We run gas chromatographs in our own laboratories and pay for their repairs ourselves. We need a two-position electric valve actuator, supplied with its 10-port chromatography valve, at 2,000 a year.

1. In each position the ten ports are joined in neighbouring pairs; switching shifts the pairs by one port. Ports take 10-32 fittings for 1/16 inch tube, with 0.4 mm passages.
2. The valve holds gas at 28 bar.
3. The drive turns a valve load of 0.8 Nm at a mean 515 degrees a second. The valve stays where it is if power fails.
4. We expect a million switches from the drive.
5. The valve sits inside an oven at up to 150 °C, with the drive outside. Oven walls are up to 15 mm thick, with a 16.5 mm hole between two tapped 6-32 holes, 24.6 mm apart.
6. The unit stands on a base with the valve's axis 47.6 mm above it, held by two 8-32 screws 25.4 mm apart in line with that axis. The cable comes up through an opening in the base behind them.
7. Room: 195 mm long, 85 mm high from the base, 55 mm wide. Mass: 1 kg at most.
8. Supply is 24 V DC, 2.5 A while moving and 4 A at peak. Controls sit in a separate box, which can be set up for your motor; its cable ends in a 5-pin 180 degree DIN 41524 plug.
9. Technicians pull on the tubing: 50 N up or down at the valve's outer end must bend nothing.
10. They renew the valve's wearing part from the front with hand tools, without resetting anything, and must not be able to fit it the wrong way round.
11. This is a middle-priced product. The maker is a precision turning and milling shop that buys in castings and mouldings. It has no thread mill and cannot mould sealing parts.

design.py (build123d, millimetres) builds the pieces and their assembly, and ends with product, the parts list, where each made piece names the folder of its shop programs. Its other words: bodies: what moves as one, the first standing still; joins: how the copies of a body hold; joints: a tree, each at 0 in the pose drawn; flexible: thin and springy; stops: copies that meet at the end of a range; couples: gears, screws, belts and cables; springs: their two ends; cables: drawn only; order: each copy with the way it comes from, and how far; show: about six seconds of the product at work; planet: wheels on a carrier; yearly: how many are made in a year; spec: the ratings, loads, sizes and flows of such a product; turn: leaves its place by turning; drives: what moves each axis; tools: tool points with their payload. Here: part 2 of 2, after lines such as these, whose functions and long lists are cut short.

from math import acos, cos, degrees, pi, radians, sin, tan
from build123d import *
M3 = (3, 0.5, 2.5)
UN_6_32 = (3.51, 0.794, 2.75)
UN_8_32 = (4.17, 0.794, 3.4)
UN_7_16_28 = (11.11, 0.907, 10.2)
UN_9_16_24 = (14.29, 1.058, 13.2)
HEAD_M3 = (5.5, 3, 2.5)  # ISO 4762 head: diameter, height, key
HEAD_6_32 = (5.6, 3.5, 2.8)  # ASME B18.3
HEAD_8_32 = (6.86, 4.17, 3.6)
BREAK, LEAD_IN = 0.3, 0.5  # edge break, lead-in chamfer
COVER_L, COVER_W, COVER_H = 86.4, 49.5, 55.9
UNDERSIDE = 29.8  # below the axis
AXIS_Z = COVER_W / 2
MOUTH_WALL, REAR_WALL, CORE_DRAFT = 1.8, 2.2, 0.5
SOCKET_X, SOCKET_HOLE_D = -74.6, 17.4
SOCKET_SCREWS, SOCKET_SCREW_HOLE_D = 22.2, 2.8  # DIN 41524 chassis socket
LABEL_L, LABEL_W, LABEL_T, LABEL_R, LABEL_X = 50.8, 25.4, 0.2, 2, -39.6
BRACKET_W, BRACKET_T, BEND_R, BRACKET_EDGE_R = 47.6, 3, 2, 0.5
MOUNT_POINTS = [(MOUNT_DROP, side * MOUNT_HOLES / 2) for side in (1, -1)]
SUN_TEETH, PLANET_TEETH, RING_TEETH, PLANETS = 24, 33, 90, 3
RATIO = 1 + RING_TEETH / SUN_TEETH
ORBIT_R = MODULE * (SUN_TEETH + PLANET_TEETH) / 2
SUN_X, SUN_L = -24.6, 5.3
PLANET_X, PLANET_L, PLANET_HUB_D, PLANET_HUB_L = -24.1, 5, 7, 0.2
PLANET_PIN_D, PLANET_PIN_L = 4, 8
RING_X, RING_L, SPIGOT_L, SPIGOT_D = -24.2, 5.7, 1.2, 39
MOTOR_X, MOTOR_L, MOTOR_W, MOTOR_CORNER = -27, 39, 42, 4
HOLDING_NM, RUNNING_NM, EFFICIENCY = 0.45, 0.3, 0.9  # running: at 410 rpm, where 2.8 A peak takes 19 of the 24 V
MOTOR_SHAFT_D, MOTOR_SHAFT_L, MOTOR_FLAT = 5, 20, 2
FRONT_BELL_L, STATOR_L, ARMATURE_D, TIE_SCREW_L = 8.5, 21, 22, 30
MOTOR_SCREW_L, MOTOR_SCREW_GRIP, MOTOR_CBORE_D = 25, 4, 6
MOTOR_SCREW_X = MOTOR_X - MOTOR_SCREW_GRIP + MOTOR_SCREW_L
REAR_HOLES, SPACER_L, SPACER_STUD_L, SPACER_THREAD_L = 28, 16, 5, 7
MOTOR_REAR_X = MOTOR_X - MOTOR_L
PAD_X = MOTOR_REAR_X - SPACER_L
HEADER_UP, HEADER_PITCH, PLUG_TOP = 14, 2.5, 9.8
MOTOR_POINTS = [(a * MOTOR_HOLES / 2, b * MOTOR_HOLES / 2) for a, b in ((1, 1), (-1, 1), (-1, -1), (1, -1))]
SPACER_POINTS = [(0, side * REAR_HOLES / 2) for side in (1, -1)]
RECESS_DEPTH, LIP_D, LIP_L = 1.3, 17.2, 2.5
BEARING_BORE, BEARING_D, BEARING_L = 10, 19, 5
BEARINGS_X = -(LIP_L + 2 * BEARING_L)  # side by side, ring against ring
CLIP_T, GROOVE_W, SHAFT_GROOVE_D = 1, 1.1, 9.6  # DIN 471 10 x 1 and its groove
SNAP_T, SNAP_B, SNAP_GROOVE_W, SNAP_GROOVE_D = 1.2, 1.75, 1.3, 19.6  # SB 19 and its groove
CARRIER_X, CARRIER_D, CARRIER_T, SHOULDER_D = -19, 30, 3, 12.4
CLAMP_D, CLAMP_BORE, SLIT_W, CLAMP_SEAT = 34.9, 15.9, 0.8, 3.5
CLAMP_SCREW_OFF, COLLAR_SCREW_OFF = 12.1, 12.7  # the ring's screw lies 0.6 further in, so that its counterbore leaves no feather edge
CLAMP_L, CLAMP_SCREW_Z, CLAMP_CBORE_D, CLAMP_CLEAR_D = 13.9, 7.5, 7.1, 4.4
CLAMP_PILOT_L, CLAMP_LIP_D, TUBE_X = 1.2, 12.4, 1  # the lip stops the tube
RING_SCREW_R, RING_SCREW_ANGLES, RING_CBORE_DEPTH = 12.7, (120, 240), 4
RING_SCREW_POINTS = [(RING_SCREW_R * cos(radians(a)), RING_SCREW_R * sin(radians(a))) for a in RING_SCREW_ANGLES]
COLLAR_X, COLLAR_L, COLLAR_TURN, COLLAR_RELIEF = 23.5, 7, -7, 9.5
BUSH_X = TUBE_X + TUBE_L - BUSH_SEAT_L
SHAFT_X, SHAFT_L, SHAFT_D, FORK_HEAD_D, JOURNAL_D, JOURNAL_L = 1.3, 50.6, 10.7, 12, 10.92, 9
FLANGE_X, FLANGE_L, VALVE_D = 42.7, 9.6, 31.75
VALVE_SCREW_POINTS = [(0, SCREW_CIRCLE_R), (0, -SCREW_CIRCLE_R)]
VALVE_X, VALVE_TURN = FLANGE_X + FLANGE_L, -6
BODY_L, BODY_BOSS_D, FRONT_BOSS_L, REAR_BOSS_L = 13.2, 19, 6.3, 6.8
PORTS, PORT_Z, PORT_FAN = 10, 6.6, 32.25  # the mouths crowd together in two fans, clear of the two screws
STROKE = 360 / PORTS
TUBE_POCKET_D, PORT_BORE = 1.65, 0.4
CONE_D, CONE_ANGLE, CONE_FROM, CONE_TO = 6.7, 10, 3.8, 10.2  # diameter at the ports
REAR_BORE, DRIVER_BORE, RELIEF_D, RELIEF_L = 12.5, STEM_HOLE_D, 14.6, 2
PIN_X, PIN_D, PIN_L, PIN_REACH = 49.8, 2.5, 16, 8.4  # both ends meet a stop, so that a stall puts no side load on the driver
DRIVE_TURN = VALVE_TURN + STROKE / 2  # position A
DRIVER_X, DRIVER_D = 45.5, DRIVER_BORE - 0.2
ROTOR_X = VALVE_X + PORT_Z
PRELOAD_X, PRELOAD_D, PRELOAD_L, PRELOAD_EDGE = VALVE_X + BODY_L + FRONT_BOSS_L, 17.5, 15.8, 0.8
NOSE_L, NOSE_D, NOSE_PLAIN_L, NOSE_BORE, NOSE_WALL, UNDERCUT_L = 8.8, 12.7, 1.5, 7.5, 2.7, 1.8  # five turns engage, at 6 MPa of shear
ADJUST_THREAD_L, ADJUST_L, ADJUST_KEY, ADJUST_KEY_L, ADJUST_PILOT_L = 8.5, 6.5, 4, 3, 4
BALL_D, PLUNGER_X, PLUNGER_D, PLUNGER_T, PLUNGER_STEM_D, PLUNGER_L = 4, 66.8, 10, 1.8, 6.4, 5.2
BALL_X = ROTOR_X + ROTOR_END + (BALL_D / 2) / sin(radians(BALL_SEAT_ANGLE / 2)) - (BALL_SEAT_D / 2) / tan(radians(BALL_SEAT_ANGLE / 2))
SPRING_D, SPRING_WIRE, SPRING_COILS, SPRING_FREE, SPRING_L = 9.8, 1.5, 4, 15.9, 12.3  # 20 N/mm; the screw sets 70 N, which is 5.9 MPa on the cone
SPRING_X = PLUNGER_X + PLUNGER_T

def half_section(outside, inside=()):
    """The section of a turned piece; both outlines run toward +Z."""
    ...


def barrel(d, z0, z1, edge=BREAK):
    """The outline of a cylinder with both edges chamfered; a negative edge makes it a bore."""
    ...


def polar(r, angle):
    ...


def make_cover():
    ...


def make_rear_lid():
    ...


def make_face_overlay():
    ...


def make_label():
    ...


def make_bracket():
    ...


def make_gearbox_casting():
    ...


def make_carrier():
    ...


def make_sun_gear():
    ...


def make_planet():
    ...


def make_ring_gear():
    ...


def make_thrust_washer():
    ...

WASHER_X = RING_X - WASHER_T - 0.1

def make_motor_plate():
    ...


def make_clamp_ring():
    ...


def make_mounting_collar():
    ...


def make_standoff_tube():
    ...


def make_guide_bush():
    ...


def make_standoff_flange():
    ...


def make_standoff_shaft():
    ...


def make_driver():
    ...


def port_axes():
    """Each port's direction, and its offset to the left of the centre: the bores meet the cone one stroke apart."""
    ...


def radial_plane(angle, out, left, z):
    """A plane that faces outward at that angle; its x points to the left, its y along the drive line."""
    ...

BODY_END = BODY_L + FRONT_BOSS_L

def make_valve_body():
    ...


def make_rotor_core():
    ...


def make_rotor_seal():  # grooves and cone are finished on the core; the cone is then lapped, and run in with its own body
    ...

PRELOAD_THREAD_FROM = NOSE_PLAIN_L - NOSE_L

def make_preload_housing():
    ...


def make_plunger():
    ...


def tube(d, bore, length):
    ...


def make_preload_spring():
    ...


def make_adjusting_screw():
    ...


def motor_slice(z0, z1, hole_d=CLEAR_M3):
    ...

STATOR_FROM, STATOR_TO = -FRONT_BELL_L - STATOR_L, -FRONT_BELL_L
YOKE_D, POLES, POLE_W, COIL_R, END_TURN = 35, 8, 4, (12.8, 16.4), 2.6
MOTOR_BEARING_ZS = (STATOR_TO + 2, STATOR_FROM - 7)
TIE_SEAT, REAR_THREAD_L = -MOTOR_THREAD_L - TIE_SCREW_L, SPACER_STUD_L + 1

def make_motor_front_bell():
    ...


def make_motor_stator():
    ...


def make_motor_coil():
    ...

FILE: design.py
def make_motor_rear_bell():
    with BuildPart() as bell:
        add(motor_slice(-MOTOR_L, STATOR_FROM))
        revolve(half_section([(9, -MOTOR_L), (9, STATOR_FROM - 7), (16, STATOR_FROM - 7), (16, STATOR_FROM - 3), (YOKE_D, STATOR_FROM - 3), (YOKE_D, STATOR_FROM)]), Axis.Z, mode=Mode.SUBTRACT)
        with Locations(*[(x, y, -MOTOR_L) for x, y in MOTOR_POINTS]):
            Hole(MOTOR_CBORE_D / 2, TIE_SEAT + MOTOR_L)
        with Locations(*[(x, y, -MOTOR_L) for x, y in SPACER_POINTS]):
            Hole(M3[0] / 2, REAR_THREAD_L)
    return bell.part


def make_motor_bearing():
    return tube(16, MOTOR_SHAFT_D + 0.06, 5)


def make_motor_rotor():
    with BuildPart() as rotor:
        revolve(half_section(barrel(MOTOR_SHAFT_D, 1 - MOTOR_L, MOTOR_SHAFT_L)), Axis.Z)
        revolve(half_section([(7, STATOR_FROM - 1.9), (7, STATOR_FROM + 0.5), (ARMATURE_D - 1.2, STATOR_FROM + 0.5), (ARMATURE_D - 1.2, STATOR_TO - 0.5), (7, STATOR_TO - 0.5), (7, STATOR_TO + 1.9)]), Axis.Z)
        for z, shift in ((STATOR_FROM + 0.5, 0), (STATOR_TO - 9.5, 3.6)):  # two pole cups of 50 teeth, half a tooth apart
            with BuildSketch(Plane.XY.offset(z)):
                with PolarLocations(ARMATURE_D / 2 - 0.52, 50, shift):
                    Rectangle(1, 0.6)
            extrude(amount=9)
        with Locations((MOTOR_FLAT, 0, SUN_X - MOTOR_X)):
            Box(1, MOTOR_SHAFT_D, MOTOR_SHAFT_L, align=(Align.MIN, Align.CENTER, Align.MIN), mode=Mode.SUBTRACT)
    return rotor.part


def make_motor_header():
    """Five-way XH header on the rear bell: four phase ends and the frame."""
    with BuildPart() as header:
        Box(5.8, 14.9, 7, align=(Align.CENTER, Align.CENTER, Align.MIN))
        with Locations((0, 0, 2.1)):
            Box(4.3, 13.3, 5, align=(Align.CENTER, Align.CENTER, Align.MIN), mode=Mode.SUBTRACT)
            with Locations((2.5, 5), (2.5, -5)):
                Box(1, 1.2, 5, align=(Align.CENTER, Align.CENTER, Align.MIN), mode=Mode.SUBTRACT)
    return header.part


def make_motor_plug():
    with BuildPart() as plug:
        with Locations((0, 0, 2.1)):
            Box(4.34, 13.3, 5.4, align=(Align.CENTER, Align.CENTER, Align.MIN))
            with Locations((2.4, 5), (2.4, -5)):  # keys
                Box(0.8, 1, 5.4, align=(Align.CENTER, Align.CENTER, Align.MIN))
        with Locations((0, 0, 7.5)):
            Box(5.7, 14.8, PLUG_TOP - 7.5, align=(Align.CENTER, Align.CENTER, Align.MIN))
    return plug.part


CONTACT_R, CONTACT_ANGLES, RIM_TOP, INSERT_BACK, TAG_END = 3.5, (-90, -45, 0, 45, 90), 0.9, -9.5, -14  # DIN 41524
CONTACT_PINS = (3, 5, 2, 4, 1)  # their DIN 41524 numbers, counterclockwise on the mating face


def make_socket_shell():
    with BuildPart() as shell:
        with BuildSketch():
            Circle(8.7)
            Polygon((8, 3.4), (3, 12.4), (-3, 12.4), (-8, 3.4), (-8, -3.4), (-3, -12.4), (3, -12.4), (8, -3.4), align=None)
            SlotCenterToCenter(SOCKET_SCREWS, 6.6, rotation=90)
        extrude(amount=-0.8)
        revolve(half_section([(15.6, INSERT_BACK), (15.6, 0), (17.1, 0), (17.1, RIM_TOP)]), Axis.Z)
        with GridLocations(0, SOCKET_SCREWS, 1, 2):
            Cylinder(2.1, 2.6, align=(Align.CENTER, Align.CENTER, Align.MAX))
            Hole(1.25)
        revolve(half_section([(13.6, INSERT_BACK), (13.6, INSERT_BACK + 0.4), (15, INSERT_BACK + 0.4), (15, -7.5), (14.6, -7.5), (14.6, RIM_TOP)]), Axis.Z, mode=Mode.SUBTRACT)
        fillet(shell.edges().group_by(Axis.Z)[-1], 0.6)
    return shell.part


def make_socket_insert():
    with BuildPart() as insert:
        revolve(half_section([(13.4, INSERT_BACK), (13.4, INSERT_BACK + 0.4), (15, INSERT_BACK + 0.4), (15, -7.5), (11.7, -7.5), (11.7, 0.3)]), Axis.Z)
        with BuildSketch(Plane.XY.offset(0.3)):
            with PolarLocations(CONTACT_R, len(CONTACT_ANGLES), CONTACT_ANGLES[0], 225):
                Circle(0.8)
                Rectangle(3.6, 0.7)
            with Locations((-5.2, 0)):
                Rectangle(2.2, 2.2)
        extrude(amount=-7.8, mode=Mode.SUBTRACT)
    return insert.part


def make_socket_tag():
    with BuildPart() as tag:
        with Locations((CONTACT_R, 0, INSERT_BACK)):
            Box(2, 0.4, INSERT_BACK - TAG_END, align=(Align.CENTER, Align.CENTER, Align.MAX))
    return tag.part


def make_bearing_inner():
    with BuildPart() as ring:
        revolve(half_section([(12.9, 0), (12.9, BEARING_L)], barrel(BEARING_BORE, 0, BEARING_L, -BREAK)), Axis.Z)
    return ring.part


def make_bearing_outer():
    with BuildPart() as ring:
        shields = [(16.8, 0), (16.8, 0.2), (13.1, 0.2), (13.1, BEARING_L - 0.2), (16.8, BEARING_L - 0.2), (16.8, BEARING_L)]
        revolve(half_section(barrel(BEARING_D, 0, BEARING_L), shields), Axis.Z)
    return ring.part


def make_snap_ring():
    with BuildPart() as ring:
        add(tube(SNAP_GROOVE_D, SNAP_GROOVE_D - 2 * SNAP_B, SNAP_T))
        with Locations((SNAP_GROOVE_D / 2, 0)):
            Box(6, 4, 4, mode=Mode.SUBTRACT)
    return ring.part


def make_circlip():
    with BuildPart() as clip:
        with BuildSketch():
            with Locations((-0.3, 0)):
                Circle(6.3)
            with Locations((6.3, 1.9), (6.3, -1.9)):
                Circle(1.5)
                Circle(0.6, mode=Mode.SUBTRACT)
            Circle(SHAFT_GROOVE_D / 2, mode=Mode.SUBTRACT)
            with Locations((6, 0)):
                Rectangle(6, 1, mode=Mode.SUBTRACT)
        extrude(amount=CLIP_T)
    return clip.part


def dowel(d, length):
    with BuildPart() as pin:
        revolve(half_section(barrel(d, 0, length, d / 10)), Axis.Z)
    return pin.part


def make_hex_spacer():
    with BuildPart() as spacer:
        with BuildSketch():
            RegularPolygon(5.5 / 2, 6, major_radius=False)
        extrude(amount=SPACER_L)
        Hole(M3[0] / 2, SPACER_THREAD_L)
        revolve(half_section([(M3[0], SPACER_L), *barrel(M3[0], 0, SPACER_L + SPACER_STUD_L)[2:]]), Axis.Z)
    return spacer.part


def cap_screw(thread, head, length, knurl=0):
    d, (head_d, head_h, key) = thread[0], head
    with BuildPart() as screw:
        revolve(half_section([*barrel(d, -length, 0, 0.4)[:2], (d, 0), (head_d, 0), (head_d, head_h)]), Axis.Z)
        fillet(screw.edges().group_by(Axis.Z)[-1], head_d / 10)
        with BuildSketch(Plane.XY.offset(head_h)):
            RegularPolygon(key / 2, 6, major_radius=False)
        extrude(amount=-0.55 * head_h, mode=Mode.SUBTRACT)
        if knurl:
            with BuildSketch(Plane.XY.offset(head_h / 5)):
                with PolarLocations(head_d / 2, knurl):
                    Rectangle(0.15, 0.15, rotation=45)
            extrude(amount=head_h, mode=Mode.SUBTRACT)
    return screw.part


def make_cover_screw():
    with BuildPart() as screw:
        revolve(half_section([(2.4, -10), (3, -9.7), (3, -1.86), (6.72, 0)]), Axis.Z)
        with BuildSketch():
            RegularPolygon(1, 6, major_radius=False)
        extrude(amount=-1.3, mode=Mode.SUBTRACT)
    return screw.part


def make_socket_screw():
    with BuildPart() as screw:
        revolve(half_section([(1.9, -6), (2.5, -5.7), (2.5, 0), (5, 0), (5, 2.1)]), Axis.Z)
        fillet(screw.edges().group_by(Axis.Z)[-1], 1.25)
        with BuildSketch(Plane.XY.offset(2.1)):
            Rectangle(2.8, 0.6)
            Rectangle(0.6, 2.8)
        extrude(amount=-1.3, mode=Mode.SUBTRACT)
    return screw.part


def make_ball():
    with BuildPart() as ball:
        Sphere(BALL_D / 2)
    return ball.part


def at(x, turn=0):
    """A place on the drive line."""
    return Location(Plane((x, 0, AXIS_Z), x_dir=(0, -1, 0), z_dir=(1, 0, 0))) * Rot(0, 0, turn)


def spot(place):
    return [round(v, 3) for v in place.position]


FLIP = Rot(180, 0, 0)
BRACKET_SCREW_L, CLAMP_SCREW_L, RING_SCREW_L, VALVE_SCREW_L = 9.525, 12.7, 15.875, 19.05
PLANET_TURNS = [DRIVE_TURN + k * 360 / PLANETS for k in range(PLANETS)]
SOCKET_WALL = MOUTH_WALL - SOCKET_X * tan(radians(CORE_DRAFT))
SOCKET_PLACE = Pos(SOCKET_X, SOCKET_WALL - UNDERSIDE, AXIS_Z) * Rot(0, 0, -CORE_DRAFT) * Rot(90, 0, 0)
HEADER_PLACE = at(MOTOR_REAR_X) * Pos(-HEADER_UP, 0) * FLIP

if __name__ == "__main__":
    bearing_inner, bearing_outer, planet = make_bearing_inner(), make_bearing_outer(), make_planet()
    planet_pin, motor_screw, tie_screw = dowel(PLANET_PIN_D, PLANET_PIN_L), cap_screw(M3, HEAD_M3, MOTOR_SCREW_L), cap_screw(M3, HEAD_M3, TIE_SCREW_L)
    coil, motor_bearing, spacer, tag = make_motor_coil(), make_motor_bearing(), make_hex_spacer(), make_socket_tag()
    cover_screw, socket_screw = make_cover_screw(), make_socket_screw()
    bracket_screw, ring_screw = cap_screw(UN_8_32, HEAD_8_32, BRACKET_SCREW_L), cap_screw(UN_6_32, HEAD_6_32, RING_SCREW_L)
    valve_screw = cap_screw(UN_6_32, HEAD_6_32, VALVE_SCREW_L, knurl=36)
    tangential = Pos(0, -CLAMP_SEAT) * Rot(90, 0, 0)
    assembly = Compound(children=[
        at(0) * make_gearbox_casting(),  # Gearbox casting-1
        *[at(x) * bearing_outer for x in (-LIP_L - BEARING_L, BEARINGS_X)],  # Bearing outer ring
        *[at(x) * bearing_inner for x in (-LIP_L - BEARING_L, BEARINGS_X)],  # Bearing inner ring
        at(BEARINGS_X - SNAP_T - 0.03) * make_snap_ring(),  # Snap ring-1
        at(CARRIER_X, DRIVE_TURN) * make_carrier(),  # Carrier-1
        at(0.03 - LIP_L) * make_circlip(),  # Circlip-1
        *[at(CARRIER_X + CARRIER_T - PLANET_PIN_L, turn) * Pos(ORBIT_R, 0) * planet_pin for turn in PLANET_TURNS],  # Planet pin
        *[at(PLANET_X, turn) * Pos(ORBIT_R, 0) * planet for turn in PLANET_TURNS],  # Planet
        at(RING_X) * make_ring_gear(),  # Ring gear-1
        at(SUN_X, DRIVE_TURN) * make_sun_gear(),  # Sun gear-1
        at(WASHER_X) * make_thrust_washer(),  # Thrust washer-1
        at(MOTOR_X) * make_motor_plate(),  # Motor plate-1
        at(MOTOR_X) * make_motor_front_bell(),  # Motor front bell-1
        at(MOTOR_X) * make_motor_stator(),  # Motor stator-1
        *[at(MOTOR_X, k * 360 / POLES) * coil for k in range(POLES)],  # Motor coil
        at(MOTOR_X) * make_motor_rear_bell(),  # Motor rear bell-1
        *[at(MOTOR_X + z) * motor_bearing for z in MOTOR_BEARING_ZS],  # Motor bearing
        at(MOTOR_X, DRIVE_TURN) * make_motor_rotor(),  # Motor rotor-1
        *[at(MOTOR_X + TIE_SEAT) * Pos(x, y) * FLIP * tie_screw for x, y in MOTOR_POINTS],  # Motor tie screw
        HEADER_PLACE * make_motor_header(),  # Motor header-1
        HEADER_PLACE * make_motor_plug(),  # Motor plug-1
        *[at(MOTOR_SCREW_X) * Pos(x, y) * motor_screw for x, y in MOTOR_POINTS],  # Motor screw
        at(0) * make_face_overlay(),  # Face overlay-1
        *[at(PAD_X) * Pos(x, y) * spacer for x, y in SPACER_POINTS],  # Hex spacer
        at(0) * make_cover(),  # Cover-1
        at(-COVER_L) * make_rear_lid(),  # Rear lid-1
        *[at(0.19 - COVER_L) * Pos(x, y) * FLIP * cover_screw for x, y in SPACER_POINTS],  # Cover screw
        SOCKET_PLACE * make_socket_shell(),  # Socket shell-1
        SOCKET_PLACE * make_socket_insert(),  # Socket insert-1
        *[SOCKET_PLACE * Rot(0, 0, angle) * tag for angle in CONTACT_ANGLES],  # Socket tag
        *[SOCKET_PLACE * Pos(0, side * SOCKET_SCREWS / 2, SOCKET_WALL) * socket_screw for side in (1, -1)],  # Socket screw
        Pos(LABEL_X, -UNDERSIDE, AXIS_Z) * Rot(90, 0, 0) * make_label(),  # Label-1
        at(0) * make_bracket(),  # Bracket-1
        *[at(BRACKET_T) * Pos(x, y) * bracket_screw for x, y in MOUNT_POINTS],  # Bracket screw
        at(0) * make_clamp_ring(),  # Clamp ring-1
        *[at(CLAMP_L - RING_CBORE_DEPTH) * Pos(x, y) * ring_screw for x, y in RING_SCREW_POINTS],  # Ring screw
        at(CLAMP_SCREW_Z) * Pos(CLAMP_SCREW_OFF, 0) * tangential * cap_screw(UN_8_32, HEAD_8_32, CLAMP_SCREW_L),  # Clamp screw-1
        at(TUBE_X) * make_standoff_tube(),  # Standoff tube-1
        at(BUSH_X) * make_guide_bush(),  # Guide bush-1
        at(COLLAR_X, COLLAR_TURN) * make_mounting_collar(),  # Mounting collar-1
        at(COLLAR_X + COLLAR_L / 2, COLLAR_TURN) * Pos(COLLAR_SCREW_OFF, 0) * tangential * cap_screw(UN_6_32, HEAD_6_32, CLAMP_SCREW_L),  # Collar screw-1
        at(FLANGE_X, VALVE_TURN) * make_standoff_flange(),  # Standoff flange-1
        at(SHAFT_X, DRIVE_TURN) * make_standoff_shaft(),  # Standoff shaft-1
        at(DRIVER_X, DRIVE_TURN) * make_driver(),  # Driver-1
        at(PIN_X, DRIVE_TURN) * Pos(PIN_REACH - PIN_L, 0) * Rot(0, 90, 0) * dowel(PIN_D, PIN_L),  # Stop pin-1
        at(VALVE_X, VALVE_TURN) * make_valve_body(),  # Valve body-1
        *[at(VALVE_X + BODY_L, VALVE_TURN) * Pos(x, y) * valve_screw for x, y in VALVE_SCREW_POINTS],  # Valve screw
        at(ROTOR_X, DRIVE_TURN) * make_rotor_core(),  # Rotor core-1
        at(ROTOR_X, DRIVE_TURN) * make_rotor_seal(),  # Rotor seal-1
        at(PRELOAD_X) * make_preload_housing(),  # Preload housing-1
        at(BALL_X) * make_ball(),  # Thrust ball-1
        at(PLUNGER_X) * make_plunger(),  # Plunger-1
        at(SPRING_X) * make_preload_spring(),  # Preload spring-1
        at(SPRING_X + SPRING_L) * make_adjusting_screw(),  # Adjusting screw-1
    ])


def made(folder, material, finish, **more):
    return {"folder": folder, "material": material, "finish": finish, **more}


def threaded(male, thread, z0, z1, x=0, y=0):
    return {"male": male, "d": thread[0], "pitch": thread[1], "from": [x, y, z0], "to": [x, y, z1]}


def inch_screw(size, thread, length, finish, material, grams):
    return {"bought": f"socket head cap screw {size} ASME B18.3", "finish": finish, "material": material, "grams": grams, "threads": [threaded(True, thread, 0, -length)]}


def copies(name, count):
    return [f"{name}-{k + 1}" for k in range(count)]


def lead(k, colour):
    """A short lead from the motor's plug to its tag on the socket, with one bend of slack to lift the plug off."""
    plug_x, pin_z, r = MOTOR_REAR_X - PLUG_TOP, AXIS_Z + (k - 2) * HEADER_PITCH, 4.8
    tag_end = spot(SOCKET_PLACE * Pos(*polar(CONTACT_R, CONTACT_ANGLES[k]), TAG_END))
    way = [([plug_x, HEADER_UP, pin_z], REAR), ([plug_x - r, HEADER_UP - r, pin_z], BELOW), ([plug_x, HEADER_UP - 2 * r, pin_z], FRONT),
           ([plug_x + r, HEADER_UP - 3 * r, pin_z], BELOW), (tag_end, BELOW)]
    return {"d": 1.3, "finish": f"{colour} plastic", "through": [["frame", point, heading] for point, heading in way]}


def port_mouth(k):
    angle, left = port_axes()[k]
    return spot(at(VALVE_X, VALVE_TURN) * Location(radial_plane(angle, VALVE_D / 2 - 1, left, PORT_Z)))


MOTOR = "hybrid stepper motor NEMA 17, 42 x 39 mm, 1.8 deg, bipolar 2 A, 1.1 ohm, 2.6 mH, 0.45 Nm, with two rear mounting holes"
SOCKET = "DIN 41524 5-pin 180 deg chassis socket, 4 A"
LEAD_COLOURS = {1: "red", 2: "blue", 3: "green", 4: "black", 5: "yellow"}  # by the socket's pin
MOTOR_PARTS = ["Motor front bell-1", "Motor stator-1", *copies("Motor coil", POLES), "Motor rear bell-1", *copies("Motor bearing", 2), "Motor rotor-1", *copies("Motor tie screw", 4), "Motor header-1"]
SOCKET_PARTS = ["Socket shell-1", "Socket insert-1", *copies("Socket tag", len(CONTACT_ANGLES))]
FRONT, REAR, BELOW, UP = [1, 0, 0], [-1, 0, 0], [0, -1, 0], [0, 0, 1]
NUMBERS = range(1, PLANETS + 1)
RUNNING_TORQUE, STALL_TORQUE = (round(torque * RATIO * EFFICIENCY, 2) for torque in (RUNNING_NM, HOLDING_NM))

product = {
    "name": "Two-position micro-electric actuator with 10-port valve",
    "yearly": 2000,
    "pieces": {
        "Gearbox casting": made("gearbox_casting", "aluminium A380", "#1b1c20 paint"),
        "Carrier": made("carrier", "alloy steel 42CrMo4", "steel"),
        "Planet": made("planet", "case-hardening steel 16MnCr5", "steel"),
        "Sun gear": made("sun_gear", "case-hardening steel 16MnCr5", "steel"),
        "Ring gear": made("ring_gear", "alloy steel 42CrMo4", "steel"),
        "Thrust washer": made("thrust_washer", "spring steel", "steel"),
        "Motor plate": made("motor_plate", "aluminium 6061-T6", "aluminium"),
        "Cover": made("cover", "ABS", "#1b1c20 plastic"),
        "Rear lid": made("rear_lid", "ABS", "#1b1c20 plastic"),
        "Face overlay": made("face_overlay", "PET", "#1b1c20 plastic"),
        "Label": made("label", "PET", "white plastic"),
        "Bracket": made("bracket", "steel DC01", "#a9aaa4 paint"),
        "Clamp ring": made("clamp_ring", "aluminium 6061-T6", "black anodised"),
        "Mounting collar": made("mounting_collar", "aluminium 6061-T6", "black anodised"),
        "Standoff tube": made("standoff_tube", "stainless steel 304", "stainless steel"),
        "Standoff flange": made("standoff_flange", "stainless steel 304", "stainless steel"),
        "Guide bush": made("guide_bush", "phosphor bronze", "bronze"),
        "Standoff shaft": made("standoff_shaft", "stainless steel 303", "stainless steel"),
        "Driver": made("driver", "stainless steel 420", "stainless steel"),  # from QT800 bar, yield 600 MPa
        "Valve body": made("valve_body", "stainless steel 316", "stainless steel",
                           threads=[threaded(False, UN_9_16_24, BODY_END, CONE_TO + RELIEF_L)]),
        "Rotor core": made("rotor_core", "stainless steel 420", "stainless steel"),
        "Rotor seal": made("rotor_seal", "PTFE", "dark grey plastic"),
        "Preload housing": made("preload_housing", "stainless steel 303", "stainless steel",
                                threads=[threaded(True, UN_9_16_24, PRELOAD_THREAD_FROM, -UNDERCUT_L), threaded(False, UN_7_16_28, PRELOAD_L, PRELOAD_L - ADJUST_THREAD_L)]),
        "Plunger": made("plunger", "stainless steel 303", "stainless steel"),
        "Preload spring": made("preload_spring", "stainless spring steel 301", "stainless steel"),
        "Adjusting screw": made("adjusting_screw", "stainless steel 303", "stainless steel", threads=[threaded(True, UN_7_16_28, 0, ADJUST_L)]),
        "Bearing outer ring": {"bought": "BEARING 6800"},
        "Bearing inner ring": {"bought": "BEARING 6800"},
        "Snap ring": {"bought": "snap ring SB 19 for bores (circlip)", "material": "spring steel", "finish": "blackened steel", "grams": 0.85, "flexible": True},
        "Circlip": {"bought": "circlip DIN 471 10 x 1", "material": "spring steel", "finish": "blackened steel", "grams": 0.4, "flexible": True},

        "Planet pin": {"bought": "hardened and ground dowel pin ISO 8734 A, 4 m6 x 8", "material": "bearing steel 100Cr6", "finish": "steel", "grams": 0.8},
        "Motor front bell": {"bought": MOTOR, "material": "aluminium", "finish": "aluminium", "grams": 26,
                             "threads": [threaded(False, M3, 0, STATOR_TO, x, y) for x, y in MOTOR_POINTS]},
        "Motor stator": {"bought": MOTOR, "material": "steel", "finish": "black paint", "grams": 150},
        "Motor coil": {"bought": MOTOR, "material": "copper", "finish": "copper", "grams": 3},
        "Motor rear bell": {"bought": MOTOR, "material": "aluminium", "finish": "aluminium", "grams": 28,
                            "threads": [threaded(False, M3, -MOTOR_L, REAR_THREAD_L - MOTOR_L, x, y) for x, y in SPACER_POINTS]},
        "Motor bearing": {"bought": MOTOR, "material": "steel", "finish": "steel", "grams": 5},
        "Motor rotor": {"bought": MOTOR, "material": "steel", "finish": "steel", "grams": 55},
        "Motor tie screw": {"bought": MOTOR, "material": "steel", "finish": "zinc steel", "grams": 2, "threads": [threaded(True, M3, -TIE_SCREW_L / 2, -TIE_SCREW_L)]},
        "Motor header": {"bought": MOTOR, "material": "PA6", "finish": "white plastic", "grams": 0.5},
        "Motor plug": {"bought": "JST XH 5-way plug, 3 A", "material": "PA6", "finish": "white plastic", "grams": 0.5},
        "Motor screw": {"bought": "ISO4762 M3x25", "finish": "blackened steel"},  # with a nylon locking patch
        "Hex spacer": {"bought": "hex spacer M3 x 16, male-female", "material": "brass", "finish": "brass", "grams": 3.3,
                       "threads": [threaded(False, M3, 0, SPACER_THREAD_L), threaded(True, M3, SPACER_L, SPACER_L + SPACER_STUD_L)]},
        "Cover screw": {"bought": "ISO10642 M3x10", "finish": "blackened steel"},  # with a nylon locking patch
        "Socket shell": {"bought": SOCKET, "material": "steel", "finish": "nickel", "grams": 4,
                         "threads": [threaded(False, (2.5, 0.45), 0, -2.6, y=side * SOCKET_SCREWS / 2) for side in (1, -1)]},
        "Socket insert": {"bought": SOCKET, "material": "PBT-GF30", "finish": "black plastic", "grams": 1.5},
        "Socket tag": {"bought": SOCKET, "material": "brass", "finish": "tin", "grams": 0.03},
        "Socket screw": {"bought": "ISO7045 M2.5x6", "finish": "blackened steel"},  # with a nylon locking patch
        "Bracket screw": inch_screw("8-32 x 3/8", UN_8_32, BRACKET_SCREW_L, "blackened steel", "alloy steel", 1.9),
        "Clamp screw": inch_screw("8-32 x 1/2", UN_8_32, CLAMP_SCREW_L, "blackened steel", "alloy steel", 2.2),
        "Ring screw": inch_screw("6-32 x 5/8", UN_6_32, RING_SCREW_L, "blackened steel", "alloy steel", 1.6),
        "Collar screw": inch_screw("6-32 x 1/2", UN_6_32, CLAMP_SCREW_L, "blackened steel", "alloy steel", 1.4),
        "Valve screw": inch_screw("6-32 x 3/4", UN_6_32, VALVE_SCREW_L, "stainless steel", "stainless steel 304", 1.8),
        "Stop pin": {"bought": "hardened and ground dowel pin ISO 8734 C1, 2.5 m6 x 16", "material": "stainless steel 420", "finish": "stainless steel", "grams": 0.6},
        "Thrust ball": {"bought": "BALL 4", "finish": "stainless steel"},
    },
    "bodies": {
        "frame": ["Gearbox casting-1"],
        "drive line": ["Carrier-1", *copies("Bearing inner ring", 2), "Circlip-1", *copies("Planet pin", PLANETS), "Standoff shaft-1", "Driver-1", "Stop pin-1", "Rotor core-1", "Rotor seal-1"],
        "motor rotor": ["Motor rotor-1", "Sun gear-1"],
        **{f"planet {k}": [f"Planet-{k}"] for k in NUMBERS},
    },
    "joins": [
        *[[f"Bearing inner ring-{k}", "Carrier-1", "press"] for k in (1, 2)],  # the outer rings slide into their H7 seat, between lip and snap ring
        *[[f"Planet pin-{k}", "Carrier-1", "press"] for k in NUMBERS],
        ["Sun gear-1", "Motor rotor-1", "glue"],  # retaining compound; the flat carries the torque
        ["Motor plug-1", "Motor header-1", "press"],  # the plug's friction lock
        *[[spacer, "Motor rear bell-1", "glue"] for spacer in copies("Hex spacer", 2)],  # threadlocker
        ["Face overlay-1", "Gearbox casting-1", "glue"],
        ["Label-1", "Cover-1", "glue"],
        ["Standoff flange-1", "Standoff tube-1", "weld"],  # TIG, the lip fused all round
        ["Guide bush-1", "Standoff tube-1", "press"],
        ["Clamp ring-1", "Standoff tube-1", "clamp"],
        ["Mounting collar-1", "Standoff tube-1", "clamp"],
        ["Stop pin-1", "Driver-1", "press"],  # on the bench, down to a stop, in a V-block that is keyed to the slot
        ["Rotor seal-1", "Rotor core-1", "press"],  # knurled; it carries only the seal's own friction, 0.2 Nm at most
        ["Thrust ball-1", "Plunger-1", "press"],
    ],
    "joints": [
        {"name": "valve", "type": "hinge", "on": "frame", "moves": "drive line", "at": spot(at(BEARINGS_X + BEARING_L)), "axis": REAR, "range": [0, STROKE]},
        {"name": "motor", "type": "hinge", "on": "frame", "moves": "motor rotor", "at": spot(at(MOTOR_X)), "axis": REAR},
        *[{"name": f"planet {k}", "type": "hinge", "on": "drive line", "moves": f"planet {k}", "at": spot(at(PLANET_X + PLANET_L / 2, turn) * Pos(ORBIT_R, 0)), "axis": REAR}
          for k, turn in zip(NUMBERS, PLANET_TURNS)],
    ],
    "stops": [{"joint": "valve", "at": angle, "between": ["Stop pin-1", "Valve body-1"]} for angle in (0, STROKE)],
    "couples": [
        *[{"follows": f"planet {k}", "drive": "valve", "ratio": -RING_TEETH / PLANET_TEETH, "between": [f"Planet-{k}", "Ring gear-1"], "planet": True} for k in NUMBERS],
        {"follows": "motor", "drive": "valve", "ratio": RATIO, "between": ["Sun gear-1", "Planet-1"], "planet": True},
    ],
    "springs": [{"copy": "Preload spring-1", "from": ["frame", spot(at(SPRING_X))], "to": ["frame", spot(at(SPRING_X + SPRING_L))]}],
    # 1.28 Nm running, 1.6 times the rated valve load; 1.92 Nm at stall
    "drives": [{"joint": "valve", "by": ["Motor stator-1", "Motor rotor-1"], "rated": RUNNING_TORQUE, "peak": STALL_TORQUE, "speed": 515, "brake": False}],
    "tools": [{"on": "Rotor seal-1", "at": spot(at(ROTOR_X)), "payload_kg": 0}],  # the load is the valve's torque
    # Supply: 24 V DC from the mains adapter, 2.5 A moving, 4 A peak, 60 mA at rest, into the separate control module; cutting it stops the drive.
    # The module's two chopper bridges (2 A rms, 2.8 A peak) reach the motor through the DIN socket and 22 AWG leads:
    # pins 1 and 2 phase B (red, blue), pins 4 and 5 phase A (black, yellow), pin 3 ground and shield to the motor's frame (green).
    # The five ways of the motor's plug lie in the order of the socket's contacts, so that no leads cross: frame, A, B, A, B.
    # Socket, leads and plug are one harness, soldered and sleeved on the bench; the fuse and the earth are in the mains adapter.
    # There is no brake, encoder or switch: the module finds the valve's stops by stalling.
    "cables": [lead(k, LEAD_COLOURS[pin]) for k, pin in enumerate(CONTACT_PINS)],
    "order": [
        {"put": ["Gearbox casting-1"]},
        {"put": ["Bearing outer ring-1", "Bearing inner ring-1"], "from": REAR, "travel": 22},
        {"put": ["Bearing outer ring-2", "Bearing inner ring-2"], "from": REAR, "travel": 20},
        {"put": ["Snap ring-1"], "from": REAR, "travel": 12},
        {"group": "carrier", "steps": [{"put": ["Carrier-1"]}, {"put": copies("Planet pin", PLANETS), "from": REAR, "travel": 8}]},
        {"put": ["@carrier"], "from": REAR, "travel": 32},
        {"put": ["Circlip-1"], "from": FRONT, "travel": 14},
        {"put": ["Ring gear-1"], "from": REAR, "travel": 14},
        {"put": copies("Planet", PLANETS), "from": REAR, "travel": 14},
        {"put": ["Thrust washer-1"], "from": REAR, "travel": 10},
        {"put": ["Motor plate-1"], "from": REAR, "travel": 10},
        {"group": "motor", "steps": [
            {"put": MOTOR_PARTS},
            {"put": ["Sun gear-1"], "from": FRONT, "travel": 22},
            {"put": copies("Hex spacer", 2), "from": REAR, "travel": 10}]},
        {"put": ["@motor"], "from": REAR, "travel": 26},
        {"put": copies("Motor screw", 4), "from": FRONT, "travel": 36},
        {"put": ["Face overlay-1"], "from": FRONT, "travel": 14},
        {"group": "cover", "steps": [
            {"put": ["Cover-1"]},
            {"put": SOCKET_PARTS, "path": [[0, 4, 0], [90, 0, 0]]},
            {"put": copies("Socket screw", 2), "from": BELOW, "travel": 10},
            {"put": ["Label-1"], "from": BELOW, "travel": 10}]},
        {"put": ["@cover"], "from": REAR, "travel": 90},
        {"put": ["Motor plug-1"], "from": REAR, "travel": 20},  # through the hatch
        {"put": ["Rear lid-1"], "from": REAR, "travel": 10},
        {"put": copies("Cover screw", 2), "from": REAR, "travel": 14},
        {"put": ["Clamp ring-1"], "from": FRONT, "travel": 14},
        {"put": copies("Ring screw", 2), "from": FRONT, "travel": 24},
        {"put": ["Bracket-1"], "from": FRONT, "travel": 80},
        {"put": copies("Bracket screw", 2), "from": FRONT, "travel": 24},
        {"group": "driver", "steps": [
            {"put": ["Driver-1"]},
            {"put": ["Stop pin-1"], "from": [0, -cos(radians(DRIVE_TURN)), -sin(radians(DRIVE_TURN))], "travel": 16}]},
        {"group": "valve", "steps": [
            {"put": ["Valve body-1"]},
            {"put": ["@driver"], "turn": {"at": spot(at(PIN_X)), "axis": REAR, "angle": STROKE / 2}, "from": REAR, "travel": 14}]},
        {"group": "rotor", "steps": [{"put": ["Rotor core-1"]}, {"put": ["Rotor seal-1"], "from": REAR, "travel": 10}]},  # over the tab, before it is finished
        {"group": "plunger", "steps": [{"put": ["Plunger-1"]}, {"put": ["Thrust ball-1"], "from": REAR, "travel": 8}]},
        {"group": "preload", "steps": [
            {"put": ["Preload housing-1"]},
            {"put": ["@plunger"], "from": FRONT, "travel": 25},
            {"put": ["Preload spring-1"], "from": FRONT, "travel": 25},
            {"put": ["Adjusting screw-1"], "from": FRONT, "travel": 12}]},
        {"group": "standoff", "steps": [
            {"put": ["Standoff tube-1"]},
            {"put": ["Standoff flange-1"], "from": FRONT, "travel": 12},
            {"put": ["Guide bush-1"], "from": FRONT, "travel": 20},
            {"put": ["Mounting collar-1"], "from": REAR, "travel": 35},
            {"put": ["Collar screw-1"], "from": [0, sin(radians(-COLLAR_TURN)), cos(radians(COLLAR_TURN))], "travel": 30},
            {"put": ["Standoff shaft-1"], "from": FRONT, "travel": 55},
            {"put": ["@valve"], "from": FRONT, "travel": 14},
            {"put": copies("Valve screw", 2), "from": FRONT, "travel": 30},
            {"put": ["@rotor"], "from": FRONT, "travel": 24},
            {"put": ["@preload"], "from": FRONT, "travel": 12}]},  # one turn past contact, ten cycles to seat the rotor, then home; a leak test at 28 bar follows
        {"put": ["@standoff"], "from": FRONT, "travel": 20},
        {"put": ["Clamp screw-1"], "from": UP, "travel": 40},
    ],
    "show": [{"move": {"valve": angle}, "seconds": seconds} for angle, seconds in ((STROKE, 1.4), (0, 1.4), (STROKE, 0.5), (STROKE, 0.8), (0, 0.5), (0, 0.8), (STROKE, 0.3), (0, 0.3))],
    "spec": {
        "size": [174, 73.7, 49.5],
        "grams": 850,
        "volts": 24,
        "loads": [{"joint": "valve", "newton_metres": 0.8}, {"joint": "valve", "newton_metres": STALL_TORQUE}, {"in": "Valve body-1", "bar": 28}],  # rated, stalled, gas
        "flows": [{"of": "gas", "bar": 28, "in": port_mouth(2), "out": port_mouth(3), "open": {"valve": 0}, "shut": {"valve": STROKE}, "bore": PORT_BORE}],
    },
}
